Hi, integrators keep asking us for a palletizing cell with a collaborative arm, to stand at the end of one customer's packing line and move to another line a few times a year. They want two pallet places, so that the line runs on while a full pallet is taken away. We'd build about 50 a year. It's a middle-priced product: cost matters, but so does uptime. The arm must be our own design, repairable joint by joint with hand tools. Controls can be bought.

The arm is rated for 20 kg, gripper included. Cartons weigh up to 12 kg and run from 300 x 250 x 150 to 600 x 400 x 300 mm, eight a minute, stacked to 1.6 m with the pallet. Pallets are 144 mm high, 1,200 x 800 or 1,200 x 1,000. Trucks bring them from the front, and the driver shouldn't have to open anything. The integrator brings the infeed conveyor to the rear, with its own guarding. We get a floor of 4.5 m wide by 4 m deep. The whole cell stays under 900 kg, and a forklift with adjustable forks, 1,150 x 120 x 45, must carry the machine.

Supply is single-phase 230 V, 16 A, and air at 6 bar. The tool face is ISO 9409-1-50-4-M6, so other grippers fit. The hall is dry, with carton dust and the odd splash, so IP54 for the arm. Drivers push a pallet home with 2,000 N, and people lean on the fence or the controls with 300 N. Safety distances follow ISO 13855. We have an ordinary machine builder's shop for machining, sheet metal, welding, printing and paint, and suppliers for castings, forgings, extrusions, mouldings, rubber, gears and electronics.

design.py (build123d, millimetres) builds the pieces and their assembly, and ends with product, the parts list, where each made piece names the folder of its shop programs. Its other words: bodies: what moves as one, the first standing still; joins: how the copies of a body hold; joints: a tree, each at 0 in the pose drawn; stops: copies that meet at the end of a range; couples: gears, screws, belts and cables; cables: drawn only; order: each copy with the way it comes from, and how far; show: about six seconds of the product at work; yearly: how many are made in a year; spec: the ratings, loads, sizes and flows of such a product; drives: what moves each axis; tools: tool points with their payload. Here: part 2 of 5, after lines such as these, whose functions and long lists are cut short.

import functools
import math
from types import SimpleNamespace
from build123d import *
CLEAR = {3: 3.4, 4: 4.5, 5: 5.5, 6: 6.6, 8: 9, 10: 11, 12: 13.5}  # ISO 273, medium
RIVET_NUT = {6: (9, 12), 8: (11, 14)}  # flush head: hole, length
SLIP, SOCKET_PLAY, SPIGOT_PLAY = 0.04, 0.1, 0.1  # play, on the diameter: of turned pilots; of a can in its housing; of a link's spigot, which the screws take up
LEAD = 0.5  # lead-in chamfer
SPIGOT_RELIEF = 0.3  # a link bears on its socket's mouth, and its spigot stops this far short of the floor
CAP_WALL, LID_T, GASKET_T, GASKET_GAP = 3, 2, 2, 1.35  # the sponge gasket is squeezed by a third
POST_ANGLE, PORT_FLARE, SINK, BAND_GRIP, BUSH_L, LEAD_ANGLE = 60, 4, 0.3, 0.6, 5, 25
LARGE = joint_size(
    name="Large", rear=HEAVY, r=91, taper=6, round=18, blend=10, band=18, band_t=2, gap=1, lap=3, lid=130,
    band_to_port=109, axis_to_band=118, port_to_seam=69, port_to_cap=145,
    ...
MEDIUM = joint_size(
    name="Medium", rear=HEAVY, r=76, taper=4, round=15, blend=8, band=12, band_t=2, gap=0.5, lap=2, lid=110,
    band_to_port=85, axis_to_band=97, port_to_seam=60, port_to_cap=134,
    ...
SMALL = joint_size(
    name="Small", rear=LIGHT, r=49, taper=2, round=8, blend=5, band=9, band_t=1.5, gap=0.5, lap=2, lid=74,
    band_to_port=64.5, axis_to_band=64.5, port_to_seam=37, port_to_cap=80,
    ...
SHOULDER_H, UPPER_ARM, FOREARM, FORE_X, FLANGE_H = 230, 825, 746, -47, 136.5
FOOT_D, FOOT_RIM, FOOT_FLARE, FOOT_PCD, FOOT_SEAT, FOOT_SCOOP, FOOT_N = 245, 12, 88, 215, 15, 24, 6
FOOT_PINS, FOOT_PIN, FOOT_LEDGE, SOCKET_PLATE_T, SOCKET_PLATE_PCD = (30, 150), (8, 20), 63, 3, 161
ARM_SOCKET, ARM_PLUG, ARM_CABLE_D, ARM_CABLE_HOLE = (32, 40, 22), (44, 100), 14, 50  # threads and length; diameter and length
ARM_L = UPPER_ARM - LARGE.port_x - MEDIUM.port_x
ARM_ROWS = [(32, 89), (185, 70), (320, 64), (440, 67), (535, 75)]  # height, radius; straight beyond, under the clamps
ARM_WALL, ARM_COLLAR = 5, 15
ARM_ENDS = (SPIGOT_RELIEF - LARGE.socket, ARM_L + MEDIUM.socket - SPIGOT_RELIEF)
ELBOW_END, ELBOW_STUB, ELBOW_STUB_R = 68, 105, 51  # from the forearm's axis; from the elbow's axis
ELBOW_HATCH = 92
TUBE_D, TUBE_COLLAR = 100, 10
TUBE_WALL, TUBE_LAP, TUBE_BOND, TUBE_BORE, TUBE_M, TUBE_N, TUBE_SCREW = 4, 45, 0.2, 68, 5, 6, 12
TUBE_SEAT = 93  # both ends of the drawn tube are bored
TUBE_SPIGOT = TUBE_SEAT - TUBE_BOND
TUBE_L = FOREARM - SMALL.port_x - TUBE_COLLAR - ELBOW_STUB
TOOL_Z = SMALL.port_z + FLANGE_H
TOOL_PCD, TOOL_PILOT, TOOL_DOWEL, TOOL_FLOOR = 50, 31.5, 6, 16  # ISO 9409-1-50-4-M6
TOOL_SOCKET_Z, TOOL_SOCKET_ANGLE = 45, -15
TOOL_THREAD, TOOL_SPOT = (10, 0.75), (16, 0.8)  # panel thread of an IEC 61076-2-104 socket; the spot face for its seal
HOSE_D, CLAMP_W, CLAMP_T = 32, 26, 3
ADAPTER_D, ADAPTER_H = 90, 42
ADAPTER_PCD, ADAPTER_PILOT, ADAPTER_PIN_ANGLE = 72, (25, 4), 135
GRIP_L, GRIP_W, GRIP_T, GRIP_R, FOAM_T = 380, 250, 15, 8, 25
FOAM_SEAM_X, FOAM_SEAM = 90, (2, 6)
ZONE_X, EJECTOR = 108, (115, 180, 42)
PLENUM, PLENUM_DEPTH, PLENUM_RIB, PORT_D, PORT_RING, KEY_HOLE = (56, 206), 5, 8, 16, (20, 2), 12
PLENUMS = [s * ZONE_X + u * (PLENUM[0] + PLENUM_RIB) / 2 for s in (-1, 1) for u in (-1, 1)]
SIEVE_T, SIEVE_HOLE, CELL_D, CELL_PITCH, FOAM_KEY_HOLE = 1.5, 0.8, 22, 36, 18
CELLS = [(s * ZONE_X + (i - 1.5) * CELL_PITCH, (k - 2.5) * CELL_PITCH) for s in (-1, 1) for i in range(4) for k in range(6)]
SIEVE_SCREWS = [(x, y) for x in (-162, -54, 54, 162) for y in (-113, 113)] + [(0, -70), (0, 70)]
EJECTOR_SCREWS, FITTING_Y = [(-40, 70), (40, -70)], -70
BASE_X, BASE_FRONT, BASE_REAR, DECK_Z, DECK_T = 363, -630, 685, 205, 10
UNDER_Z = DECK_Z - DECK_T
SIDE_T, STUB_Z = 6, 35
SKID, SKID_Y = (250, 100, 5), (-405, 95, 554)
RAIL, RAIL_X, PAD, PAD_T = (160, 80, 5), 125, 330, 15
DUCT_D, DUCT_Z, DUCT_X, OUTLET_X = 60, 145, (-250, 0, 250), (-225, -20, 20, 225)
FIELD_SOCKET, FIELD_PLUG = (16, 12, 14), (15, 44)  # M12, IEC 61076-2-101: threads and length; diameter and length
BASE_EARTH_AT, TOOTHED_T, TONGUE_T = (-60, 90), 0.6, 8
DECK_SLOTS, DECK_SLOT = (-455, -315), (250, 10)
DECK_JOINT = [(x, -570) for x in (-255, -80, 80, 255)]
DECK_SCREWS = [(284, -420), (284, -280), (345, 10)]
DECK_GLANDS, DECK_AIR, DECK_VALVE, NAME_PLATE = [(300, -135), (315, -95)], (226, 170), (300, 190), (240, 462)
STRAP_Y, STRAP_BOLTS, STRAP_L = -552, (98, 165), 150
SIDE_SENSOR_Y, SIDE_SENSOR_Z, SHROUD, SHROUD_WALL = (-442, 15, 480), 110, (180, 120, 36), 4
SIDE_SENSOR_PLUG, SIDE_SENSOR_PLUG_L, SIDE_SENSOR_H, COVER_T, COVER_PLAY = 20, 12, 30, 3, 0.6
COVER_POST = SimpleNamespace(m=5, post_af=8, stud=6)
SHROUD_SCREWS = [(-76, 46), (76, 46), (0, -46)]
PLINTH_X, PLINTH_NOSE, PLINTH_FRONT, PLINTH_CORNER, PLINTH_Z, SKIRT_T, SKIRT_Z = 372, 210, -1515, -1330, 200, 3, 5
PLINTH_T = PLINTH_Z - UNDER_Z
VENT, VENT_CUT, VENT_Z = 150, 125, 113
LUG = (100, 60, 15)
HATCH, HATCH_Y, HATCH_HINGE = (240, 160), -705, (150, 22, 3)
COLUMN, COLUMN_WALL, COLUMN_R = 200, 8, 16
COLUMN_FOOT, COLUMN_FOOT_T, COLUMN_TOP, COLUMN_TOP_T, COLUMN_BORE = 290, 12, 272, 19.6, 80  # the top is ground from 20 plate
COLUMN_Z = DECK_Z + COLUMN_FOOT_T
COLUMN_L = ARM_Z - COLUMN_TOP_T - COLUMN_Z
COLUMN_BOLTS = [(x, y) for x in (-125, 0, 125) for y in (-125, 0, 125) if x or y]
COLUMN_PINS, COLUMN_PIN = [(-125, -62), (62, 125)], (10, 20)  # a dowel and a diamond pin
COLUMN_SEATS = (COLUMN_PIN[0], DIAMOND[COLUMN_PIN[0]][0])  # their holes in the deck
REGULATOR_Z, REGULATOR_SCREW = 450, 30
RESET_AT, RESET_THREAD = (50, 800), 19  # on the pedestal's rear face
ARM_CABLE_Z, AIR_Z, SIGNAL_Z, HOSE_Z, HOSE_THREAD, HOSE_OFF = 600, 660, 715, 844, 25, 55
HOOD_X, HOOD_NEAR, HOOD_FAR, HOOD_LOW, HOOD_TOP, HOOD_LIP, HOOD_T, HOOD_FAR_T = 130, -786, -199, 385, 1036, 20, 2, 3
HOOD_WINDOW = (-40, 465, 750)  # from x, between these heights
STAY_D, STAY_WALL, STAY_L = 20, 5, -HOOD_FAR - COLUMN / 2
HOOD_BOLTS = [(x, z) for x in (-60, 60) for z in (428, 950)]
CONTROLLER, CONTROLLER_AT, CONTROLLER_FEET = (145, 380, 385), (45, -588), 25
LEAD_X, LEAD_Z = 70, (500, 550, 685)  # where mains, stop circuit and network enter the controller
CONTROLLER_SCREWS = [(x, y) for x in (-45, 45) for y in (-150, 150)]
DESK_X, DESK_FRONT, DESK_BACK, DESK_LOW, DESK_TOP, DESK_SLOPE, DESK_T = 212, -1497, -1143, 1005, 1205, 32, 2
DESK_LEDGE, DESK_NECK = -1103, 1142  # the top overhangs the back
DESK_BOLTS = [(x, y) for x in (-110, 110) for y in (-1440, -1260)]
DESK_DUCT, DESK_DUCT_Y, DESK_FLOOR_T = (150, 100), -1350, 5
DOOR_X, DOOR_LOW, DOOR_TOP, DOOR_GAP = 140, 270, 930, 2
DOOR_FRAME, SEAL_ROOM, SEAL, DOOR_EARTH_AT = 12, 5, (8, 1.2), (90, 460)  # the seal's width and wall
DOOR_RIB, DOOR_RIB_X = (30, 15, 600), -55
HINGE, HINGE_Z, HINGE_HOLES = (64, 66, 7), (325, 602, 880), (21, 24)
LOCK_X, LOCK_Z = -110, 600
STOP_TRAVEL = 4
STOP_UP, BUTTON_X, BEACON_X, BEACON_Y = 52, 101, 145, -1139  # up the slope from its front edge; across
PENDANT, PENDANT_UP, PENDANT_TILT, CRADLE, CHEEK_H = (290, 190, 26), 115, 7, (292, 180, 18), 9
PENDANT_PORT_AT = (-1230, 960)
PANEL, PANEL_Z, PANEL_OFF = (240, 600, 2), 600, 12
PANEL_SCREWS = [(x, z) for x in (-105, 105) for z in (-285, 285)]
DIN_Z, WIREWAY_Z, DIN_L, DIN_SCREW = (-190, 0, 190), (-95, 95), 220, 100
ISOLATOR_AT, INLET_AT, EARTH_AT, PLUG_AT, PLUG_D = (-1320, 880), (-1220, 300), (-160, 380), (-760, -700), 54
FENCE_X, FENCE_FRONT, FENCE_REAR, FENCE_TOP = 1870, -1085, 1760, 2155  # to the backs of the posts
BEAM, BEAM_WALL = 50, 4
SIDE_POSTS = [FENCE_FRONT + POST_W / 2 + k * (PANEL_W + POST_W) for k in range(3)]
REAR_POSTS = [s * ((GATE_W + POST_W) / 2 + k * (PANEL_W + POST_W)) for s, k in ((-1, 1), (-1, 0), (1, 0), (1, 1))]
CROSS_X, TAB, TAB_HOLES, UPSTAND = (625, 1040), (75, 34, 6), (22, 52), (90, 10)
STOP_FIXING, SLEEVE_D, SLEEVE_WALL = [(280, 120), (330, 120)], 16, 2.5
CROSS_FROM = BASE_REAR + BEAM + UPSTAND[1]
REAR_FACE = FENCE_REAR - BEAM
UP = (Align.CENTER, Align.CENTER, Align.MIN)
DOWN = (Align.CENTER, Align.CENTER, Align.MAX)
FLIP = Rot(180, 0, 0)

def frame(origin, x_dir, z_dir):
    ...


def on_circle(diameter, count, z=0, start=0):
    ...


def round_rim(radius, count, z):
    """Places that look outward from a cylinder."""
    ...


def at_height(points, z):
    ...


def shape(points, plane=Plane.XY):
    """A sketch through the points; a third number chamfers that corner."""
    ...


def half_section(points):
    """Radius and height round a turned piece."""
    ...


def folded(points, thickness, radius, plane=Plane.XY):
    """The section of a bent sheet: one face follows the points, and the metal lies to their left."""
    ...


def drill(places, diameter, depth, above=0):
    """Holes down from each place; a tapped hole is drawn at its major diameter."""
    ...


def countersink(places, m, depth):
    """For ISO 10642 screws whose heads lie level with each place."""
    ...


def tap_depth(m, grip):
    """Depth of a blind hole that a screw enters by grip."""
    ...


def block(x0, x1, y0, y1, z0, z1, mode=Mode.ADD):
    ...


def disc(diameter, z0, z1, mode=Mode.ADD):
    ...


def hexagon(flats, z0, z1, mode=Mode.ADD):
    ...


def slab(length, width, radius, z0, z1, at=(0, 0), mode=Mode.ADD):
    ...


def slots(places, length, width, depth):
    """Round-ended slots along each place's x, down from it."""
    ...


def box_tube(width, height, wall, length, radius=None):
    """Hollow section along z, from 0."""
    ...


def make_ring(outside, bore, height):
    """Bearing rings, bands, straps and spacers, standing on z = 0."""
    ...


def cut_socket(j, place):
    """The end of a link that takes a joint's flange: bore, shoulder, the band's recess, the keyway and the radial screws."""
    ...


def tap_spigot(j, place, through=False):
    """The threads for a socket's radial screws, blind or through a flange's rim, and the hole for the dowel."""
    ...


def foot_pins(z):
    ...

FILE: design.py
def make_panel_socket(thread, coupling, length, flats, wall):
    """Its hexagon stands on the panel, z = 0; a plug's nut screws onto its upper end."""
    with BuildPart() as socket:
        disc(thread, -wall, 0)
        hexagon(flats, 0, 4)
        disc(coupling, 4, length)
        disc(0.7 * coupling, 6, length, Mode.SUBTRACT)
    return socket.part


def make_cable_plug(diameter, length, coupling, grip):
    """Its nut reaches down by grip from the socket's end, z = 0."""
    with BuildPart() as plug:
        revolve(half_section([(0, 0), (coupling / 2, 0), (coupling / 2, -grip), (diameter / 2, -grip), (diameter / 2, 0.6 * length - grip), (diameter / 4, length - grip), (0, length - grip)]), Axis.Z)
    return plug.part


ARM_LOW = Pos(0, 0, LARGE.mouth_z) * FLIP
ARM_HIGH = Pos(0, 0, ARM_L - MEDIUM.mouth_z)


def upper_arm_body(low, high, inset, ends):
    """The waisted tube between its straight ends; ends closes the section below and above."""
    rows = [(r - inset, z) for z, r in ARM_ROWS]
    with BuildPart() as body:
        with BuildSketch(Plane.XZ):
            with BuildLine():
                Spline(*rows, tangents=((-0.06, 1), (0.03, 1)))
                Polyline(rows[-1], *high, (0, ends[1]), (0, ends[0]), *low, rows[0])
            make_face()
        revolve(axis=Axis.Z)
    return body.part


def upper_arm_room(beyond=1):
    low, high = LARGE.spigot / 2 - ARM_COLLAR, MEDIUM.spigot / 2 - ARM_COLLAR
    ends = (-LARGE.socket - beyond, ARM_L + MEDIUM.socket + beyond)
    return upper_arm_body([(low, ends[0]), (low, 2)], [(ARM_ROWS[-1][1] - ARM_WALL, ARM_L - 30), (high, ARM_L - 2), (high, ends[1])], ARM_WALL, ends)


def make_upper_arm():
    low, high, ends = (LARGE.spigot - SPIGOT_PLAY) / 2, (MEDIUM.spigot - SPIGOT_PLAY) / 2, ARM_ENDS
    with BuildPart() as arm:
        add(upper_arm_body([(low - LEAD, ends[0]), (low, ends[0] + LEAD), (low, 0), (ARM_ROWS[0][1], 0)], [(ARM_ROWS[-1][1], ARM_L), (high, ARM_L), (high, ends[1] - LEAD), (high - LEAD, ends[1])], 0, ends))
        add(upper_arm_room(), mode=Mode.SUBTRACT)
        tap_spigot(LARGE, ARM_LOW)
        tap_spigot(MEDIUM, ARM_HIGH)
    return arm.part


ELBOW_X = -(LARGE.port_x + LARGE.mouth_z) + LARGE.port_z - MEDIUM.port_z  # the elbow joint's own zero
ELBOW_Z = FORE_X - ELBOW_X
STUB = Location((ELBOW_STUB, 0, ELBOW_Z), (0, 90, 0))  # where the forearm tube begins


def tube_screws(z):
    return round_rim(TUBE_D / 2 - SINK, TUBE_N, z)


def elbow_skin():
    j, end = MEDIUM, ELBOW_Z + ELBOW_END
    with BuildPart() as skin:
        with Locations((0, 0, j.mouth_z)):
            Cone(j.r, j.r - j.taper, end - j.mouth_z, align=UP, rotation=(0, 0, 180))
        with Locations(Location((0, 0, ELBOW_Z), (0, 90, 0))):
            Cylinder(ELBOW_STUB_R, ELBOW_STUB, align=UP)
        fillet(skin.edges().filter_by(GeomType.BSPLINE), j.blend / 2)
        fillet(skin.edges().filter_by(GeomType.CIRCLE).sort_by(Axis.Z)[-1], j.round - 2)
    return skin.part


def elbow_room(beyond=10):
    j, end, neck = MEDIUM, ELBOW_Z + ELBOW_END, MEDIUM.spigot / 2 - 5
    with BuildPart() as room:
        revolve(half_section([(0, j.mouth_z - beyond), (neck, j.mouth_z - beyond), (neck, j.flange_z + 3), (j.r - j.wall - 1, j.flange_z + 18), (j.r - j.taper - j.wall, end - 16), (j.r - j.taper - j.wall - 7, end - 9), (ELBOW_HATCH / 2, end - 7), (ELBOW_HATCH / 2, end + beyond), (0, end + beyond)]), Axis.Z)
        with Locations(Location((0, 0, ELBOW_Z), (0, 90, 0))):
            Cylinder(TUBE_BORE / 2, ELBOW_STUB + TUBE_LAP + beyond, align=UP)
    return room.part


def make_elbow():
    j, end, lap = MEDIUM, ELBOW_Z + ELBOW_END, TUBE_SPIGOT / 2
    with BuildPart() as spigot:
        revolve(half_section([(0, 0), (lap, 0), (lap, TUBE_LAP, 1), (0, TUBE_LAP)]), Axis.Z)
    with BuildPart() as elbow:
        add(elbow_skin())
        add(STUB * spigot.part)
        add(elbow_room(), mode=Mode.SUBTRACT)
        cut_socket(j, Location())
        disc(j.lid + 0.6, end - LID_T, end, Mode.SUBTRACT)
        drill([STUB * at for at in tube_screws(TUBE_LAP / 2)], TUBE_M, (TUBE_D - TUBE_BORE) / 2 + 1)
    return elbow.part


def make_forearm_tube():
    with BuildPart() as tube:
        seat, bore, deep = TUBE_SEAT / 2, TUBE_D / 2 - TUBE_WALL, TUBE_LAP + 1
        revolve(half_section([(seat, 0, LEAD), (TUBE_D / 2, 0), (TUBE_D / 2, TUBE_L), (seat, TUBE_L, LEAD), (seat, TUBE_L - deep), (bore, TUBE_L - deep - 1), (bore, deep + 1), (seat, deep)]), Axis.Z)
        countersink(tube_screws(TUBE_LAP / 2) + tube_screws(TUBE_L - TUBE_LAP / 2), TUBE_M, TUBE_WALL + 1)
    return tube.part


PLUG_SPIGOT = Pos(0, 0, TUBE_COLLAR - SMALL.mouth_z)


def make_wrist_plug():
    """Ends the forearm tube; its collar begins at z = 0."""
    j, lap = SMALL, TUBE_SPIGOT / 2
    spigot, end, bore = (j.spigot - SPIGOT_PLAY) / 2, TUBE_COLLAR + j.socket - SPIGOT_RELIEF, TUBE_BORE / 2 - 2
    with BuildPart() as plug:
        revolve(half_section([(bore, -TUBE_LAP), (lap, -TUBE_LAP, 1), (lap, 0), (TUBE_D / 2, 0), (j.r, TUBE_COLLAR), (spigot, TUBE_COLLAR), (spigot, end, LEAD), (bore, end)]), Axis.Z)
        drill(tube_screws(-TUBE_LAP / 2), TUBE_M, TUBE_D / 2 - bore + 1)
        tap_spigot(j, PLUG_SPIGOT)
    return plug.part


TOOL_SOCKET = Rot(0, 0, TOOL_SOCKET_ANGLE) * Location((SMALL.r - TOOL_SPOT[1], 0, TOOL_SOCKET_Z), (0, 90, 0))


def make_tool_flange():
    j, room = SMALL, SMALL.spigot / 2 - 3
    with BuildPart() as flange:
        revolve(half_section([(room, j.mouth_z), (j.r, j.mouth_z), (j.r, TOOL_Z - 22), (j.r - 4, TOOL_Z), (TOOL_PILOT / 2, TOOL_Z, LEAD), (TOOL_PILOT / 2, TOOL_Z - 6), (0, TOOL_Z - 6), (0, TOOL_Z - TOOL_FLOOR), (room, TOOL_Z - TOOL_FLOOR)]), Axis.Z)
        cut_socket(j, Location())
        drill(on_circle(TOOL_PCD, 4, TOOL_Z, 45), 6, tap_depth(6, 9))
        drill(on_circle(TOOL_PCD, 1, TOOL_Z), TOOL_DOWEL, 8)
        drill([TOOL_SOCKET], TOOL_SPOT[0], 0, 2)
        drill([TOOL_SOCKET], TOOL_THREAD[0], 11)
    return flange.part


def make_tool_socket():
    with BuildPart() as socket:
        hexagon(13, 0, 3)
        disc(TOOL_THREAD[0], -9, 0)
        disc(8, 0, 10)
        disc(6, 4, 10, Mode.SUBTRACT)
    return socket.part


def make_hose_clamp(diameter, eye, bore):
    """Rubber band with the eye for the hose at +x."""
    with BuildPart() as clamp:
        disc(diameter + 2 * CLAMP_T, -CLAMP_W / 2, CLAMP_W / 2)
        block(diameter / 2 - 5, eye, -12, 12, -CLAMP_W / 2, CLAMP_W / 2)
        with Locations((eye, 0, 0)):
            Cylinder(HOSE_D / 2 + 6, CLAMP_W)
            Cylinder(bore / 2, CLAMP_W, mode=Mode.SUBTRACT)
        disc(diameter, -CLAMP_W, CLAMP_W, Mode.SUBTRACT)
    return clamp.part


def make_clamp_strap(diameter):
    with BuildPart() as strap:
        disc(diameter + 2 * CLAMP_T + 1.4, -7, 7)
        disc(diameter + 2 * CLAMP_T, -7, 7, Mode.SUBTRACT)
        block(0, diameter, -19, 19, -8, 8, Mode.SUBTRACT)
    return strap.part


# ================================================================ gripper; the tool flange's face is z = 0
def adapter_pin(z):
    return on_circle(ADAPTER_PCD, 1, z, ADAPTER_PIN_ANGLE)


def make_adapter():
    pilot, end = (ADAPTER_PILOT[0] - SLIP) / 2, -ADAPTER_H - ADAPTER_PILOT[1]
    with BuildPart() as adapter:
        revolve(half_section([(0, end), (pilot, end, LEAD), (pilot, -ADAPTER_H), (ADAPTER_D / 2, -ADAPTER_H, 1), (ADAPTER_D / 2, 0, 1), ((TOOL_PILOT - SLIP) / 2, 0), ((TOOL_PILOT - SLIP) / 2, 5, LEAD), (0, 5)]), Axis.Z)  # ISO 9409-1-50-4-M6
        drill(on_circle(TOOL_PCD, 4, 0, 45), CLEAR[6], 11)
        drill(on_circle(TOOL_PCD, 4, -11, 45), 11, ADAPTER_H - 11)
        drill(on_circle(TOOL_PCD, 1), TOOL_DOWEL, 8)
        drill([at * FLIP for at in on_circle(ADAPTER_PCD, 4, -ADAPTER_H)], 6, tap_depth(6, 9))
        drill([at * FLIP for at in adapter_pin(-ADAPTER_H)], TOOL_DOWEL, 7)
    return adapter.part


EJECTORS = [Pos(s * ZONE_X, 0, 0) for s in (-1, 1)]


def make_gripper_plate():
    """Its top is z = 0. Each port opens into two plenums below; the rib between them bears the sheet."""
    with BuildPart() as plate:
        slab(GRIP_L, GRIP_W, GRIP_R, -GRIP_T, 0)
        for x in PLENUMS:
            slab(*PLENUM, 12, -GRIP_T, PLENUM_DEPTH - GRIP_T, (x, 0), Mode.SUBTRACT)
        drill(EJECTORS, PORT_D, GRIP_T)
        drill([Location()], ADAPTER_PILOT[0], ADAPTER_PILOT[1] + 1)
        drill(adapter_pin(0), TOOL_DOWEL, 8)
        drill([at * hole for at in EJECTORS for hole in at_height(EJECTOR_SCREWS, 0)], 4, 7.5)
        drill(on_circle(ADAPTER_PCD, 4), CLEAR[6], GRIP_T)
        drill(on_circle(ADAPTER_PCD, 4, 7 - GRIP_T), 11, 7)
        drill([at * FLIP for at in at_height(SIEVE_SCREWS, -GRIP_T)], 4, tap_depth(4, 6.5))
    return plate.part


def make_restrictor_sheet():
    """One small hole for each cell: an uncovered one leaks 4 litres a minute."""
    with BuildPart() as sheet:
        slab(GRIP_L, GRIP_W, GRIP_R, 0, SIEVE_T)
        drill(at_height(CELLS, SIEVE_T), SIEVE_HOLE, SIEVE_T)
        drill(at_height(SIEVE_SCREWS, SIEVE_T), CLEAR[4], SIEVE_T)
        drill(on_circle(ADAPTER_PCD, 4, SIEVE_T), KEY_HOLE, SIEVE_T)
    return sheet.part


def make_foam_pad():
    with BuildPart() as foam:
        slab(GRIP_L, GRIP_W, GRIP_R, 0, FOAM_T)
        with GridLocations(2 * FOAM_SEAM_X, GRIP_W, 2, 2):  # the seams in its long edges stop short of the cells
            Box(FOAM_SEAM[0], 2 * FOAM_SEAM[1], FOAM_T, align=UP, mode=Mode.SUBTRACT)
        drill(at_height(CELLS, FOAM_T), CELL_D, FOAM_T)
        drill(on_circle(ADAPTER_PCD + KEY_HOLE - FOAM_KEY_HOLE, 4, FOAM_T), FOAM_KEY_HOLE, FOAM_T)  # for the screws that hold the gripper
    return foam.part


RING_GROOVE = 0.78 * PORT_RING[1]


def make_port_ring():
    with BuildPart() as ring:
        Torus(sum(PORT_RING) / 2, PORT_RING[1] / 2)
    return ring.part


def make_ejector():
    (wide, long, high), inner = EJECTOR, PORT_RING[0] / 2 - 0.2
    with BuildPart() as ejector:
        slab(wide, long, 6, 0, high)
        chamfer(ejector.edges().group_by(Axis.Z)[-1], 2)
        drill(at_height(EJECTOR_SCREWS, high), CLEAR[4], high)
        drill(at_height(EJECTOR_SCREWS, high), 8, high - 15)
        drill([Pos(0, FITTING_Y, high)], 10, 10)
        drill([FLIP], PORT_D, 20)
        revolve(half_section([(inner, 0), (inner + 2.7, 0), (inner + 2.7, RING_GROOVE), (inner, RING_GROOVE)]), Axis.Z, mode=Mode.SUBTRACT)
        slots([Location((x, long / 2, high / 2), (-90, 0, 90)) for x in range(-36, 37, 12)], 26, 5, 4)  # exhaust
    return ejector.part


def make_air_elbow():
    """Push-in elbow for 8 mm tube; the tube leaves along +x."""
    with BuildPart() as fitting:
        disc(10, -7, 0)
        hexagon(14, 0, 6)
        disc(13, 6, 26)
        with Locations(Location((0, 0, 18), (0, 90, 0))):
            Cylinder(6, 24, align=UP)
        drill([Location((24, 0, 18), (0, 90, 0))], 8, 14)
    return fitting.part


# ================================================================ base
INSIDE_X, BASE_L = BASE_X - SIDE_T, BASE_REAR - BASE_FRONT
SHROUDS = [frame((s * BASE_X, y, SIDE_SENSOR_Z), (0, s, 0), (s, 0, 0)) for s in (1, -1) for y in SIDE_SENSOR_Y]


def make_skid():
    with BuildPart() as skid:
        box_tube(*SKID, 2 * INSIDE_X)
    return skid.part


def make_base_rail():
    with BuildPart() as rail:
        box_tube(*RAIL, BASE_L - 2 * SIDE_T)
    return rail.part


def make_base_side():
    """Its x runs toward the rear; it is notched between the skids."""
    half, pocket = SKID[0] / 2, SKID[1] - SKID[2]
    notches = [p for a, b in zip(SKID_Y, SKID_Y[1:]) for p in ((a + half, 0), (a + half, pocket), (b - half, pocket), (b - half, 0))]
    with BuildPart() as side:
        extrude(shape([(BASE_FRONT, STUB_Z), (SKID_Y[0] - half, STUB_Z), (SKID_Y[0] - half, 0), *notches, (BASE_REAR, 0), (BASE_REAR, UNDER_Z), (BASE_FRONT, UNDER_Z)]), SIDE_T)
        drill([Pos(STRAP_Y, z, SIDE_T) for z in STRAP_BOLTS], CLEAR[10], SIDE_T)
        drill([Pos(y + u, SIDE_SENSOR_Z + v, SIDE_T) for y in SIDE_SENSOR_Y for u, v in SHROUD_SCREWS], 5, SIDE_T)
        drill([Pos(y, SIDE_SENSOR_Z + SIDE_SENSOR_PLUG, SIDE_T) for y in SIDE_SENSOR_Y], 12, SIDE_T)  # for the sensors' plugs
    return side.part


def make_base_front():
    with BuildPart() as plate:
        block(-INSIDE_X, INSIDE_X, STUB_Z, UNDER_Z - TONGUE_T - 1, 0, SIDE_T)
        drill(at_height([BASE_EARTH_AT], SIDE_T), 5, SIDE_T)
        drill([Pos(x, DUCT_Z, SIDE_T) for x in DUCT_X], DUCT_D, SIDE_T)
    return plate.part


def make_base_rear():
    with BuildPart() as plate:
        block(-INSIDE_X, INSIDE_X, 0, UNDER_Z, 0, SIDE_T)
        drill([Pos(s * x, z, SIDE_T) for s in (-1, 1) for x, z in STOP_FIXING], CLEAR[10], SIDE_T)
        drill([Pos(x, DUCT_Z, SIDE_T) for x in OUTLET_X], FIELD_SOCKET[0], SIDE_T)
        for s in (-1, 1):  # the mouths of the fork tubes
            slab(RAIL[0] - 2 * RAIL[2], RAIL[1] - 2 * RAIL[2], RAIL[2], 0, SIDE_T, (s * RAIL_X, SKID[1] + RAIL[1] / 2), Mode.SUBTRACT)
    return plate.part


def make_cable_bush(hole, wall):
    """Its barbed fingers snap behind the plate."""
    bore, neck, catch = hole / 2 - 1.6, hole / 2 - 0.15, -wall - 0.3
    with BuildPart() as bush:
        revolve(half_section([(bore, 2, 0.8), (hole / 2 + 2, 2), (hole / 2 + 2, 0), (neck, 0), (neck, catch), (neck + 0.7, catch), (neck - 0.4, catch - 4), (bore, catch - 4)]), Axis.Z)
        with Locations(*on_circle(hole, 8, -1)):
            Box(8, 1.5, wall + 4, align=DOWN, mode=Mode.SUBTRACT)
    return bush.part


def make_pedestal_pad():
    with BuildPart() as pad:
        slab(PAD, PAD, 10, 0, PAD_T)
        drill(at_height(COLUMN_BOLTS, PAD_T), 12, PAD_T)
        disc(COLUMN_BORE, 0, PAD_T, Mode.SUBTRACT)
    return pad.part


def make_deck():
    with BuildPart() as deck:
        block(-BASE_X, BASE_X, BASE_FRONT, BASE_REAR, 0, DECK_T)
        disc(COLUMN_BORE, 0, DECK_T, Mode.SUBTRACT)
        slots([Pos(0, y, DECK_T) for y in DECK_SLOTS], *DECK_SLOT, DECK_T)
        drill(at_height(COLUMN_BOLTS, DECK_T), CLEAR[12], DECK_T)
        for at, seat in zip(at_height(COLUMN_PINS, DECK_T), COLUMN_SEATS):
            drill([at], seat, DECK_T)
        drill(at_height(DECK_JOINT, DECK_T), CLEAR[8], DECK_T)
        drill(at_height(DECK_SCREWS, DECK_T), 6, DECK_T)
        drill(at_height(DECK_GLANDS, DECK_T), 20, DECK_T)
        drill(at_height([DECK_AIR, DECK_VALVE], DECK_T), 16, DECK_T)
    return deck.part


def make_name_plate():
    with BuildPart() as plate:
        slab(60, 125, 3, 0, 1)
    return plate.part


SHROUD_WINDOWS = [((k - 1.5) * 30, -8) for k in range(4)]


def make_sensor_shroud():
    """A length of steel tube, welded to the base's side; it stands proud of cover and sensor, and takes a pallet's knocks."""
    long, high, deep = SHROUD
    with BuildPart() as shroud:
        box_tube(long, high, SHROUD_WALL, deep)
    return shroud.part


def make_shroud_cover():
    with BuildPart() as cover:
        slab(*(size - 2 * (SHROUD_WALL + COVER_PLAY) for size in SHROUD[:2]), SHROUD_WALL, 0, COVER_T)
        for at in SHROUD_WINDOWS:
            slab(26, 56, 2, 0, COVER_T, at, Mode.SUBTRACT)
        drill(at_height(SHROUD_SCREWS, COVER_T), CLEAR[COVER_POST.m], COVER_T)
    return cover.part


def make_side_sensor():
    with BuildPart() as sensor:
        block(-64, 64, -39, 29, 0, SIDE_SENSOR_H)
        with Locations((0, SIDE_SENSOR_PLUG)):  # its plug reaches through the base's side
            Cylinder(5.5, SIDE_SENSOR_PLUG_L, align=DOWN)
        for at in SHROUD_WINDOWS:
            slab(25.4, 55.4, 2, SIDE_SENSOR_H, SIDE_SENSOR_H + COVER_T - 0.5, at)
    return sensor.part


def make_gland(thread):
    with BuildPart() as gland:
        disc(thread, -9, 0)
        hexagon(thread + 5, 0, 6)
        revolve(half_section([(0, 6), (thread / 2 + 2, 6), (thread / 2 + 2, 27, 4), (0, 27)]), Axis.Z)
        disc(thread - 6, -9, 27, Mode.SUBTRACT)  # without the rubber insert that grips the cable
    return gland.part


def make_air_bulkhead():
    with BuildPart() as fitting:
        disc(16, -9, 0)
        hexagon(19, 0, 7)
        disc(17, 7, 24)
        disc(10, -9, 24, Mode.SUBTRACT)
    return fitting.part


def make_air_tee():
    with BuildPart() as tee:
        disc(16, -9, 0)
        hexagon(19, 0, 5)
        disc(14, 5, 20)
        with Locations(Location((0, 0, 22), (0, 90, 0))):
            Cylinder(9, 56)
            with Locations((0, 0, -20), (0, 0, 20)):
                Cylinder(15, 20)
            Cylinder(5, 60, mode=Mode.SUBTRACT)
        disc(9, -9, 22, Mode.SUBTRACT)
    return tee.part


# ---------------------------------------------------------------- plinth
PLINTH_REAR = BASE_FRONT - 1
PLINTH_PLAN = [(-PLINTH_X, PLINTH_REAR), (-PLINTH_X, PLINTH_CORNER), (-PLINTH_NOSE, PLINTH_FRONT), (PLINTH_NOSE, PLINTH_FRONT), (PLINTH_X, PLINTH_CORNER), (PLINTH_X, PLINTH_REAR)]
CORNERS = [frame((s * (PLINTH_X + PLINTH_NOSE) / 2, (PLINTH_FRONT + PLINTH_CORNER) / 2, 0), (PLINTH_X - PLINTH_NOSE, s * (PLINTH_CORNER - PLINTH_FRONT), 0), (s * (PLINTH_CORNER - PLINTH_FRONT), PLINTH_NOSE - PLINTH_X, 0)) for s in (1, -1)]
HATCH_SCREWS = [(x, HATCH_HINGE[1] / 2 + 2) for x in (-55, 0, 55)]
TONGUE = (600, -680, -550)  # width; from and to


def make_plinth_skirt():
    with BuildPart() as skirt:
        extrude(folded(PLINTH_PLAN, SKIRT_T, SKIRT_T, Plane.XY.offset(SKIRT_Z)), UNDER_Z - SKIRT_Z, dir=(0, 0, 1))
        with Locations(*[corner * Pos(0, VENT_Z, 0) for corner in CORNERS]):
            Box(VENT_CUT, VENT_CUT, 4 * SKIRT_T, mode=Mode.SUBTRACT)
    return skirt.part


def make_plinth_top():
    with BuildPart() as top:
        extrude(shape(PLINTH_PLAN), PLINTH_T)
        fillet([e for e in top.edges().filter_by(Axis.Z) if e.center().Y < PLINTH_REAR - 1], 2 * SKIRT_T)
        slab(HATCH[0] + 2, HATCH[1] + 2, 4, 0, PLINTH_T, (0, HATCH_Y - HATCH[1] / 2 - 0.5), Mode.SUBTRACT)
        slab(*DESK_DUCT, 15, 0, PLINTH_T, (0, DESK_DUCT_Y), Mode.SUBTRACT)
        drill(at_height(DESK_BOLTS, PLINTH_T), CLEAR[8], PLINTH_T)
        drill([Pos(x, HATCH_Y + y, PLINTH_T) for x, y in HATCH_SCREWS], 4, PLINTH_T)
    return top.part


def make_plinth_tongue():
    with BuildPart() as tongue:
        block(-TONGUE[0] / 2, TONGUE[0] / 2, TONGUE[1], TONGUE[2], 0, TONGUE_T)
        drill(at_height(DECK_JOINT, TONGUE_T), 8, TONGUE_T)
    return tongue.part


def make_plinth_strap():
    with BuildPart() as strap:
        block(STRAP_Y + 17 - STRAP_L, STRAP_Y + 17, STUB_Z, UNDER_Z - 8, 0, SIDE_T)
        drill([Pos(STRAP_Y, z, SIDE_T) for z in STRAP_BOLTS], CLEAR[10], SIDE_T)
    return strap.part


def make_anchor_lug():
    with BuildPart() as lug:
        block(-LUG[0] / 2, LUG[0] / 2, 0, LUG[1], 0, LUG[2])
        fillet(lug.edges().filter_by(Axis.Z).group_by(Axis.Y)[-1], 6)
        drill([Pos(0, LUG[1] * 0.6, LUG[2])], CLEAR[12], LUG[2])  # for an M12 floor anchor
    return lug.part


def make_hatch():
    with BuildPart() as hatch:
        slab(*HATCH, 3, 0, PLINTH_T, (0, -HATCH[1] / 2 - 0.5))
        drill([Pos(x, -y, PLINTH_T) for x, y in HATCH_SCREWS], 4, PLINTH_T)
        drill([Pos(0, 30 - HATCH[1], PLINTH_T)], 22, PLINTH_T)  # finger hole
    return hatch.part


def make_hatch_ledge():
    with BuildPart() as ledge:
        slab(HATCH[0], 30, 3, 0, SKIRT_T)
    return ledge.part

def make_hinge_leaf(length, width, thick, holes, m, fixed):
    """The pin lies along y at the level of the leaves' faces; the fixed leaf is at +x and has the outer knuckles."""
    side, knuckle, along = (1 if fixed else -1), min(thick, 6), Rot(90, 0, 0)
    with BuildPart() as leaf:
        slab(width - knuckle - 0.3, length, 2, -thick, 0, (side * (width + knuckle + 0.3) / 2, 0))
        for y, long in ([(length * 3 / 8, length / 4), (-length * 3 / 8, length / 4)] if fixed else [(0, length / 2 - 0.4)]):
            block(0, side * (knuckle + 3), y - long / 2, y + long / 2, -thick, 0)
            with Locations(Pos(0, y, 0) * along):
                Cylinder(knuckle, long)
        with Locations(along):
            Cylinder(knuckle / 2 + (0 if fixed else 0.05), length, mode=Mode.ADD if fixed else Mode.SUBTRACT)
        countersink([Pos(side * x, y, 0) for x, y in holes], m, thick)
    return leaf.part


def make_vent(depth):
    """Louvred filter that snaps into its cut-out; the sheet's face is z = 0."""
    neck = VENT_CUT - 0.4
    with BuildPart() as vent:
        slab(VENT, VENT, 5, 0, 7)
        chamfer(vent.edges().group_by(Axis.Z)[-1], 2)
        block(-neck / 2, neck / 2, -neck / 2, neck / 2, -depth, 0)
        block(2 - neck / 2, neck / 2 - 2, 2 - neck / 2, neck / 2 - 2, -depth, 0, Mode.SUBTRACT)
        with Locations(*[(0, (k - 5) * 10.5, 3.5) for k in range(11)]):
            Box(116, 3, 7, mode=Mode.SUBTRACT)
        for s in (-1, 1):  # barbs
            extrude(shape([(s * (neck / 2 - 1), -SKIRT_T - 0.1), (s * (neck / 2 + 0.8), -SKIRT_T - 0.1), (s * neck / 2, -SKIRT_T - 5), (s * (neck / 2 - 1), -SKIRT_T - 5)], Plane.XZ), 15, both=True)
    return vent.part


def make_fan():
    with BuildPart() as fan:
        block(-60.3, 60.3, -60.3, 60.3, -38, 0)
        disc(114, -38, 0, Mode.SUBTRACT)
        disc(46, -36, 0)
        with Locations((0, 0, -1.5)):
            Box(116, 5, 3)
            Box(5, 116, 3)
        with Locations(*[at * Rot(35, 0, 0) for at in on_circle(76, 7, -20)]):
            Box(34, 34, 1.5)
    return fan.part


# ---------------------------------------------------------------- pedestal, hood and controller
HOOD_STAYS = [frame((x, -COLUMN / 2, z), (1, 0, 0), (0, -1, 0)) for x, z in HOOD_BOLTS]
REGULATOR = frame((COLUMN / 2, 0, REGULATOR_Z), (0, 1, 0), (1, 0, 0))
ARM_CABLE_PORT, *COLUMN_GLANDS, HOSE_PORT = [frame((0, -COLUMN / 2, z), (1, 0, 0), (0, -1, 0)) for z in (ARM_CABLE_Z, AIR_Z, SIGNAL_Z, HOSE_Z)]
RESET = frame((RESET_AT[0], COLUMN / 2, RESET_AT[1]), (1, 0, 0), (0, 1, 0))
BOWL = Pos(0, -22, 38) * Rot(90, 0, 0)


def make_pedestal_tube():
    down = Pos(0, 0, -COLUMN_Z)
    with BuildPart() as tube:
        box_tube(COLUMN, COLUMN, COLUMN_WALL, COLUMN_L, COLUMN_R)
        drill([down * at for at in HOOD_STAYS], 8, COLUMN_WALL)
        drill([down * REGULATOR * Pos(s * REGULATOR_SCREW, 0, 0) for s in (-1, 1)], 5, COLUMN_WALL)
        drill([down * at for at in COLUMN_GLANDS], 20, COLUMN_WALL)
        drill([down * ARM_CABLE_PORT], ARM_CABLE_HOLE, COLUMN_WALL)  # lets the arm's plug through
        drill([down * HOSE_PORT], HOSE_THREAD, COLUMN_WALL)
        drill([down * RESET], RESET_THREAD, COLUMN_WALL)
    return tube.part


def make_pedestal_foot():
    with BuildPart() as plate:
        slab(COLUMN_FOOT, COLUMN_FOOT, 15, 0, COLUMN_FOOT_T)
        drill(at_height(COLUMN_BOLTS, COLUMN_FOOT_T), CLEAR[12], COLUMN_FOOT_T)
        drill(at_height(COLUMN_PINS, COLUMN_FOOT_T), COLUMN_PIN[0], COLUMN_FOOT_T)
        disc(COLUMN_BORE, 0, COLUMN_FOOT_T, Mode.SUBTRACT)
    return plate.part


def make_pedestal_top():
    """Ground flat and drilled after welding."""
    with BuildPart() as plate:
        disc(COLUMN_TOP, 0, COLUMN_TOP_T)
        drill(on_circle(FOOT_PCD, FOOT_N, COLUMN_TOP_T), 12, COLUMN_TOP_T)
        drill(foot_pins(COLUMN_TOP_T), FOOT_PIN[0], FOOT_PIN[1] / 2)
        disc(COLUMN_BORE, 0, COLUMN_TOP_T, Mode.SUBTRACT)
    return plate.part


def make_regulator():
    """Filter regulator with its bracket on z = 0; y is up."""
    with BuildPart() as unit:
        block(-40, 40, -12, 12, 0, 3)
        block(-21, 21, -22, 22, 0, 62)
        with Locations(Pos(0, 0, 38) * Rot(-90, 0, 0)):
            Cylinder(16, 62, align=UP)
        with Locations(Pos(0, 0, 38) * Rot(0, 90, 0)):
            Cylinder(10, 46)
        disc(36, 62, 78)
        drill([BOWL], 32, 9)
        drill([Pos(s * REGULATOR_SCREW, 0, 3) for s in (-1, 1)], CLEAR[5], 3)
    return unit.part


def make_filter_bowl():
    with BuildPart() as bowl:
        revolve(half_section([(0, -8), (16, -8), (16, 0), (19, 0), (19, 62, 9), (4, 62), (4, 74), (0, 74)]), Axis.Z)
    return bowl.part


def make_hood():
    rim = [(HOOD_X, HOOD_TOP - HOOD_LIP), (HOOD_X, HOOD_TOP), (-HOOD_X, HOOD_TOP), (-HOOD_X, HOOD_LOW), (HOOD_X, HOOD_LOW), (HOOD_X, HOOD_LOW + HOOD_LIP)]
    with BuildPart() as hood:
        extrude(folded(rim, HOOD_T, HOOD_T, Plane.XZ.offset(-HOOD_FAR + HOOD_FAR_T)), HOOD_FAR - HOOD_NEAR - HOOD_T - HOOD_FAR_T, dir=(0, -1, 0))
        drill([Pos(CONTROLLER_AT[0] + x, CONTROLLER_AT[1] + y, HOOD_LOW + HOOD_T) for x, y in CONTROLLER_SCREWS], CLEAR[8], HOOD_T)
    return hood.part


def make_hood_stay():
    return make_ring(STAY_D, STAY_D - 2 * STAY_WALL, STAY_L)


def make_hood_end(far):
    thick = HOOD_FAR_T if far else HOOD_T
    with BuildPart() as end:
        slab(2 * HOOD_X, HOOD_TOP - HOOD_LOW, 2 * HOOD_T, 0, thick, (0, (HOOD_TOP + HOOD_LOW) / 2))
        if far:
            start, low, high = HOOD_WINDOW
            slab(2 * HOOD_X, high - low, 10, 0, thick, (start + HOOD_X, (low + high) / 2), Mode.SUBTRACT)
            drill(at_height(HOOD_BOLTS, thick), CLEAR[8], thick)
    return end.part


def make_hose_elbow():
    """The hose leaves along +x."""
    with BuildPart() as elbow:
        disc(HOSE_THREAD, -12, 0)
        disc(HOSE_D + 10, 0, HOSE_OFF + HOSE_D / 2 + 5)
        with Locations(Location((0, 0, HOSE_OFF), (0, 90, 0))):
            Cylinder(HOSE_D / 2 + 4, 45, align=UP)
        disc(HOSE_THREAD - 6, -12, HOSE_OFF + 10, Mode.SUBTRACT)
        drill([Location((45, 0, HOSE_OFF), (0, 90, 0))], HOSE_D + 0.5, 45)
    return elbow.part


def make_controller():
    """It stands on z = 0."""
    deep, long, high = CONTROLLER
    top, side = CONTROLLER_FEET + high, frame((deep / 2, 0, CONTROLLER_FEET), (0, 1, 0), (1, 0, 0))
    with BuildPart() as case:
        slab(deep, long, 8, CONTROLLER_FEET, top)
        chamfer(case.edges().group_by(Axis.Z)[-1], 4)
        with Locations(*at_height(CONTROLLER_SCREWS, 0)):
            Cylinder(14, CONTROLLER_FEET, align=UP)
        drill([at * FLIP for at in at_height(CONTROLLER_SCREWS, 0)], 8, 18)
        with Locations(side * Pos(75, 95, 0)):
            Box(140, 116, 8)
            with Locations(*[(0, (k - 4.5) * 10, 4) for k in range(10)]):
                Box(120, 3.5, 7, mode=Mode.SUBTRACT)
        block(-12, 12, -90, 90, top, top + 24)
        block(-12, 12, -72, 72, top, top + 16, Mode.SUBTRACT)
    return case.part


def make_controller_cover():
    """Shields the controller's sockets; its cables leave through the far face."""
    deep, long, high = CONTROLLER
    with BuildPart() as cover:
        block(6 - deep / 2, deep / 2 - 8, long / 2, long / 2 + 108, CONTROLLER_FEET + 18, CONTROLLER_FEET + high - 55)
        fillet([e for e in cover.edges() if e.center().Y > long / 2 + 1], 10)
        entries = [Pos(x - CONTROLLER_AT[0], long / 2 + 108, z - HOOD_LOW - HOOD_T) * Rot(-90, 0, 0) for x, z in [(LEAD_X, z) for z in LEAD_Z] + [(0, ARM_CABLE_Z), (0, SIGNAL_Z)]]
        with Locations(*entries):  # split cord grips; the plugs are under the cover
            Cylinder(ARM_CABLE_D / 2 + 3, 6, align=UP)
            Cylinder(ARM_CABLE_D / 2 + 0.5, 6, align=UP, mode=Mode.SUBTRACT)
    return cover.part


# ================================================================ console
DESK_BEND = 2 * DESK_T
SLOPE_FOOT = (DESK_FRONT + DESK_BEND, DESK_LOW - DESK_T)
DESK_ROOF = [SLOPE_FOOT, (SLOPE_FOOT[0] + (DESK_TOP - DESK_LOW) / math.tan(math.radians(DESK_SLOPE)), DESK_TOP - DESK_T), (DESK_LEDGE - DESK_T, DESK_TOP - DESK_T), (DESK_BACK - DESK_T, DESK_NECK)]
SLOPE = Location((0, *SLOPE_FOOT), (DESK_SLOPE, 0, 0)) * Pos(0, 0, DESK_T)
FRONT = frame((0, DESK_FRONT, 0), (1, 0, 0), (0, -1, 0))  # y is up, z looks out
BACK = frame((0, DESK_BACK, 0), (1, 0, 0), (0, -1, 0))
LEFT_WALL = frame((-DESK_X, 0, 0), (0, 1, 0), (-1, 0, 0))
ISOLATOR, INLET = [LEFT_WALL * Pos(y, -z, 0) for y, z in (ISOLATOR_AT, INLET_AT)]
DOOR_MID, DOOR_H = (DOOR_LOW + DOOR_TOP) / 2, DOOR_TOP - DOOR_LOW
HINGE_SCREWS = [(HINGE_HOLES[0], s * HINGE_HOLES[1]) for s in (-1, 1)]
CLINCH_HOLE, STANDOFF_HOLE, BUTTON_HOLE, PANEL_HOLE = 6.4, 7.1, 19.2, 22.5
STOP_BUTTON = SLOPE * Pos(0, STOP_UP, 0)
BUTTONS = [SLOPE * Pos(s * BUTTON_X, STOP_UP, 0) for s in (-1, 1)]
BEACONS = [Pos(s * BEACON_X, BEACON_Y, DESK_TOP) for s in (-1, 1)]
PENDANT_PORT = LEFT_WALL * Pos(PENDANT_PORT_AT[0], -PENDANT_PORT_AT[1], 0)


def door_screws(side, z=0):
    return [Pos(DOOR_X + side * x, height + y, z) for height in HINGE_Z for x, y in HINGE_SCREWS]


def make_console_body():
    plan = [(-DESK_X, DESK_LEDGE), (-DESK_X, DESK_FRONT), (DESK_X, DESK_FRONT), (DESK_X, DESK_LEDGE)]
    side = [(DESK_FRONT, PLINTH_Z), (DESK_FRONT, SLOPE_FOOT[1]), SLOPE_FOOT, (*DESK_ROOF[1], 2), (*DESK_ROOF[2], 4), DESK_ROOF[3], (DESK_BACK - DESK_T, PLINTH_Z)]
    with BuildPart() as body:
        extrude(folded(plan, DESK_T, DESK_T, Plane.XY.offset(PLINTH_Z)), DESK_TOP - PLINTH_Z, dir=(0, 0, 1))
        extrude(shape(side, Plane.YZ), 2 * DESK_X, both=True, mode=Mode.INTERSECT)
        with BuildSketch(Plane(FRONT * Pos(0, DOOR_MID, 0))):
            RectangleRounded(2 * DOOR_X, DOOR_H, 5)
        extrude(amount=-DESK_T, mode=Mode.SUBTRACT)
        drill([FRONT * at for at in door_screws(1)], CLINCH_HOLE, DESK_T)
        drill([ISOLATOR], PANEL_HOLE, DESK_T)
        drill([INLET, PENDANT_PORT], 20.2, DESK_T)
    return body.part


def make_console_top():
    with BuildPart() as top:
        extrude(folded(DESK_ROOF, DESK_T, DESK_T, Plane.YZ), DESK_X, both=True)
        drill([STOP_BUTTON] + BEACONS, PANEL_HOLE, DESK_T)
        drill(BUTTONS, BUTTON_HOLE, DESK_T)
    return top.part


def make_console_back():
    with BuildPart() as back:
        block(-DESK_X, DESK_X, PLINTH_Z, DESK_NECK - DESK_T, 0, DESK_T)
        drill([Pos(x, PANEL_Z + z, DESK_T) for x, z in PANEL_SCREWS], STANDOFF_HOLE, DESK_T)
        drill(at_height([EARTH_AT], DESK_T), 5, DESK_T)
    return back.part


def make_console_floor():
    half, front, back = DESK_X - DESK_T, DESK_FRONT + DESK_T, DESK_BACK - DESK_T
    with BuildPart() as floor:
        extrude(shape([(-half, front, 5), (half, front, 5), (half, back), (-half, back)]), DESK_FLOOR_T)
        slab(*DESK_DUCT, 15, 0, DESK_FLOOR_T, (0, DESK_DUCT_Y), Mode.SUBTRACT)
        drill(at_height(DESK_BOLTS, DESK_FLOOR_T), CLEAR[8], DESK_FLOOR_T)
    return floor.part


def make_door_frame(outward, inward, thickness):
    """Spacer and stop behind the door, measured from the edge of its opening."""
    with BuildPart() as ring:
        slab(2 * (DOOR_X + outward), DOOR_H + 2 * outward, 5, 0, thickness)
        slab(2 * (DOOR_X - inward), DOOR_H - 2 * inward, 5, 0, thickness, mode=Mode.SUBTRACT)
    return ring.part


def make_door_spacer():
    return make_door_frame(DOOR_FRAME + 3, 0, SEAL_ROOM)


def make_door_stop():
    return make_door_frame(DOOR_FRAME - 4, DOOR_FRAME + 2, DESK_T)


def make_door_seal():
    """A soft hollow strip, laid round the stop with its ends meeting at the bottom; drawn as the door squeezes it, from 7 high."""
    (wide, wall), high, edge = SEAL, SEAL_ROOM + 0.4, DOOR_GAP + 2
    with BuildPart() as seal:
        add(make_door_frame(-edge, edge + wide, high))
        add(Pos(0, 0, wall) * make_door_frame(-edge - wall, edge + wide - wall, high - 2 * wall), mode=Mode.SUBTRACT)
        block(-0.1, 0.1, -DOOR_H, 0, 0, high, Mode.SUBTRACT)
    return seal.part


def make_door_rib():
    """A channel behind the door that carries the lock's pull to its corners."""
    wide, high, long = DOOR_RIB
    with BuildPart() as rib:
        extrude(folded([(-wide / 2, high), (-wide / 2, 0), (wide / 2, 0), (wide / 2, high)], DESK_T, DESK_T, Plane.XY.offset(-long / 2)), long, dir=(0, 0, 1))
    return rib.part


def make_door():
    with BuildPart() as door:
        slab(2 * (DOOR_X - DOOR_GAP), DOOR_H - 2 * DOOR_GAP, 3, -DESK_T, 0, (0, DOOR_MID))
        drill(door_screws(-1), CLINCH_HOLE, DESK_T)
        drill(at_height([DOOR_EARTH_AT], 0), 5, DESK_T)
        with BuildSketch():
            with Locations((LOCK_X, LOCK_Z)):
                Circle(BUTTON_HOLE / 2)
                Rectangle(BUTTON_HOLE + 2, 16.2, mode=Mode.INTERSECT)
        extrude(amount=-DESK_T, mode=Mode.SUBTRACT)
    return door.part


def make_clinch_nut():
    with BuildPart() as nut:
        disc(8.7, 0, 2)
        disc(CLINCH_HOLE, -0.9, 0)
        disc(5, -0.9, 2, Mode.SUBTRACT)
    return nut.part


def make_lock_barrel():
    with BuildPart() as barrel:
        disc(19, -16, 0)
        block(-10, 10, -8, 8, -16, 0, Mode.INTERSECT)
        revolve(half_section([(0, 0), (11.5, 0), (11.5, 2.5, 1), (0, 2.5)]), Axis.Z)
        disc(13.1, -16, 2.5, Mode.SUBTRACT)
    return barrel.part


def make_lock_plug():
    """The plug, and the key with its ring and the spare."""
    with BuildPart() as plug:
        disc(13, -16.1, 2.6)
        block(-3.5, 3.5, -3.5, 3.5, -19, -16.1)
        disc(15, 2.6, 3.5)
        block(-1, 1, -4, 4, 3.5, 12)
        with Locations(Location((0, 0, 20), (0, 90, 0))):
            Cylinder(11, 2)
        with Locations((0, -17, 24)):
            Torus(12, 0.8)
        extrude(shape([(-8, -27), (8, -27), (9, -42), (3, -48), (3, -76, 2), (-3, -76, 2), (-3, -48), (-9, -42)], Plane.XY.offset(23)), 2)
    return plug.part


def make_lock_cam():
    grip = -2 * DESK_T - SEAL_ROOM - 0.05
    with BuildPart() as cam:
        extrude(shape([(8, -16.1), (-14, -16.1), (-14, grip), (-34, grip), (-34, grip - 2), (-16, grip - 2), (-16, -18.1), (8, -18.1)], Plane.XZ), 8, both=True)
        for s in (-1, 1):  # ramps that draw the door onto its seal
            extrude(shape([(s * 3, grip), (s * 8, grip), (s * 8, grip - 1.4)], Plane.YZ.offset(-34)), 18, mode=Mode.SUBTRACT)
        block(-3.5, 3.5, -3.5, 3.5, -19, -16, Mode.SUBTRACT)
    return cam.part


def make_stop_body():
    with BuildPart() as body:
        disc(29.5, 2, 13)
        disc(22, -14, 2)
        block(-7, 7, -7, 7, -45, -14)  # two contacts
        disc(12.2, 2, 13, Mode.SUBTRACT)
    return body.part


def make_mushroom(diameter):
    with BuildPart() as head:
        revolve(half_section([(0, STOP_TRAVEL), (6, STOP_TRAVEL), (6, 11 + STOP_TRAVEL), (diameter / 2, 17), (diameter / 2, 31, 3), (0, 32)]), Axis.Z)
    return head.part


def make_stop_guard():
    with BuildPart() as guard:
        revolve(half_section([(PANEL_HOLE / 2, 0), (34, 0), (39, 26), (36, 26), (31.5, 2), (PANEL_HOLE / 2, 2)]), Axis.Z)
        with Locations(*[at * Rot(0, 90, 0) for at in on_circle(72, 3, 32, 30)]):
            Cylinder(18, 24, mode=Mode.SUBTRACT)
    return guard.part


def make_push_button():
    with BuildPart() as button:
        revolve(half_section([(0, -28), (8, -28), (8, -14), (9.5, -14), (9.5, 0), (11, 0), (11, 2, 1), (7.5, 2), (7.5, 1), (7, 1), (7, 2.5), (0, 2.5)]), Axis.Z)
    return button.part


def make_beacon_body():
    with BuildPart() as body:
        revolve(half_section([(0, -14), (11, -14), (11, 0), (30, 0), (33, 22), (10, 22), (10, 110), (33, 110), (33, 134, 4), (0, 134)]), Axis.Z)
    return body.part


def make_mains_plug():
    """IEC 60309, 16 A; its cord enters at z = 0."""
    with BuildPart() as plug:
        revolve(half_section([(0, 0), (12, 0), (PLUG_D / 2, 30), (PLUG_D / 2, 85), (21.8, 85), (21.8, 122), (19, 122), (19, 88), (0, 88)]), Axis.Z)
        with Locations(*on_circle(17.5, 3, 88)):
            Cylinder(2.5, 32, align=UP)
    return plug.part


def make_earth_stud():
    with BuildPart() as stud:
        revolve(half_section([(0, 0), (2.5, 0), (2.5, 15, 0.6), (0, 15)]), Axis.Z)
    return stud.part


def make_isolator():
    with BuildPart() as switch:
        slab(64, 64, 5, 0, 8)
        disc(44, 8, 16)
        block(-6, 6, -26, 26, 16, 32)
        disc(22, -14, 0)
        block(-7, 7, -7, 7, -60, -14)
    return switch.part


PENDANT_SEAT = SLOPE * Pos(0, PENDANT_UP, 0) * Rot(PENDANT_TILT, 0, 0) * Pos(0, 0, DESK_T)


def make_cradle():
    """Lip, tray, leg and foot; drawn on the slope, with the tray's lower end at y = 0."""
    wide, long, lip = CRADLE
    c, s = math.cos(math.radians(PENDANT_TILT)), math.sin(math.radians(PENDANT_TILT))
    with BuildPart() as cradle:
        extrude(folded([(-lip * s, lip * c), (0, 0), (long * c, long * s), (long * c, 0), (long * c + 28, 0)], DESK_T, DESK_T, Plane.YZ), wide / 2, both=True)
    return cradle.part


def make_cradle_cheek():
    """A wedge that closes the cradle's side and stands above its tray; its x runs up the slope."""
    long, rise, top = CRADLE[1], math.tan(math.radians(PENDANT_TILT)), DESK_T + CHEEK_H
    with BuildPart() as cheek:
        extrude(shape([(0, 0), (long, 0), (long, long * rise + top, 5), (0, top, 3)]), DESK_T)
    return cheek.part


def make_pendant():
    """It lies on z = 0, against the cradle's lip."""
    wide, long, thick = PENDANT
    with BuildPart() as case:
        slab(wide, long, 22, 0, thick, (0, long / 2))
        chamfer(case.edges().group_by(Axis.Z)[0] + case.edges().group_by(Axis.Z)[-1], 4)
        slab(wide - 20, long - 20, 12, thick - 2, thick, (0, long / 2), Mode.SUBTRACT)
    return case.part


def make_pendant_face():
    wide, long, thick = PENDANT
    with BuildPart() as face:
        slab(wide - 20, long - 20, 12, thick - 2, thick - 0.5, (0, long / 2))
        slab(212, 148, 2, thick - 0.8, thick, (-20, long / 2), Mode.SUBTRACT)
    return face.part


def make_pendant_keys():
    with BuildPart() as keys:
        block(-17, 17, -52, 52, 0, 0.3)
        with GridLocations(18, 17, 2, 6):
            Cylinder(5.5, 1.5, align=UP)
    return keys.part


def make_pendant_stop():
    with BuildPart() as button:
        revolve(half_section([(0, 0), (11, 0), (11, 10), (17, 12), (17, 26, 3), (0, 27)]), Axis.Z)
    return button.part


# ---------------------------------------------------------------- inside the console
def make_back_plate():
    with BuildPart() as plate:
        slab(PANEL[0], PANEL[1], 4, 0, PANEL[2])
        drill(at_height(PANEL_SCREWS, PANEL[2]), CLEAR[5], PANEL[2])
        drill([Pos(s * DIN_SCREW, z, PANEL[2]) for z in DIN_Z + WIREWAY_Z for s in (-1, 1)], CLINCH_HOLE, PANEL[2])
    return plate.part


def make_din_rail():
    """EN 60715, 35 x 7.5."""
    half = [(13.5, 0), (13.5, 6.5), (17.5, 6.5), (17.5, 7.5), (12.5, 7.5), (12.5, 1)]
    with BuildPart() as rail:
        extrude(shape(half + [(-y, z) for y, z in reversed(half)], Plane.YZ), DIN_L / 2, both=True)
        drill([Pos(s * DIN_SCREW, 0, 1) for s in (-1, 1)], CLEAR[5], 1)
    return rail.part


def make_wireway():
    with BuildPart() as duct:
        block(-DIN_L / 2, DIN_L / 2, -20, 20, 0, 60)
        block(-DIN_L / 2, DIN_L / 2, -18.5, 18.5, 1.5, 60, Mode.SUBTRACT)
        with Locations(*[((k - 5) * 20, 0, 10) for k in range(11)]):
            Box(8, 40, 50, align=UP, mode=Mode.SUBTRACT)
        drill([Pos(s * DIN_SCREW, 0, 1.5) for s in (-1, 1)], CLEAR[5], 1.5)
    return duct.part


def make_rail_device(wide, high, deep):
    """Clips onto the rail, whose foot is z = 0."""
    with BuildPart() as device:
        block(-wide / 2, wide / 2, -high / 2, high / 2, 4, 0.7 * deep)
        block(-wide / 2, wide / 2, -high / 4, high / 4, 0.7 * deep, deep)
        block(-wide / 2, wide / 2, -16.9, 16.9, 4, 7.5, Mode.SUBTRACT)
        block(-wide / 2, wide / 2, -17.5, 17.5, 6.5, 7.5, Mode.SUBTRACT)
    return device.part


# ================================================================ floor beams and fence
ACROSS = Rot(-90, 0, 0)  # looks along a tube's +y
SIDE_BEAM_L, TIE_Y = REAR_FACE - FENCE_FRONT, CROSS_FROM + BEAM / 2
TIE_L = FENCE_X - BEAM - CROSS_X[1] - BEAM / 2
POST_H = FENCE_TOP - BEAM
POSTS = [Pos(s * FENCE_X, y, 0) * Rot(0, 0, -s * 90) for s in (-1, 1) for y in SIDE_POSTS] + [Pos(x, FENCE_REAR, 0) for x in REAR_POSTS]
FRONT_POSTS, LUG_POSTS = (0, 3), (0, 3, 6, 9)
LIP_HOLE, SHELF_L, SHELF_HOLE = -38, 112, -88


def make_floor_tube(length, holes=()):
    """It takes rivet nuts in its +y wall at these places along it."""
    with BuildPart() as tube:
        box_tube(BEAM, BEAM, BEAM_WALL, length)
        if holes:
            drill([Pos(0, BEAM / 2, z) * ACROSS for z in holes], RIVET_NUT[8][0], BEAM_WALL)
    return tube.part
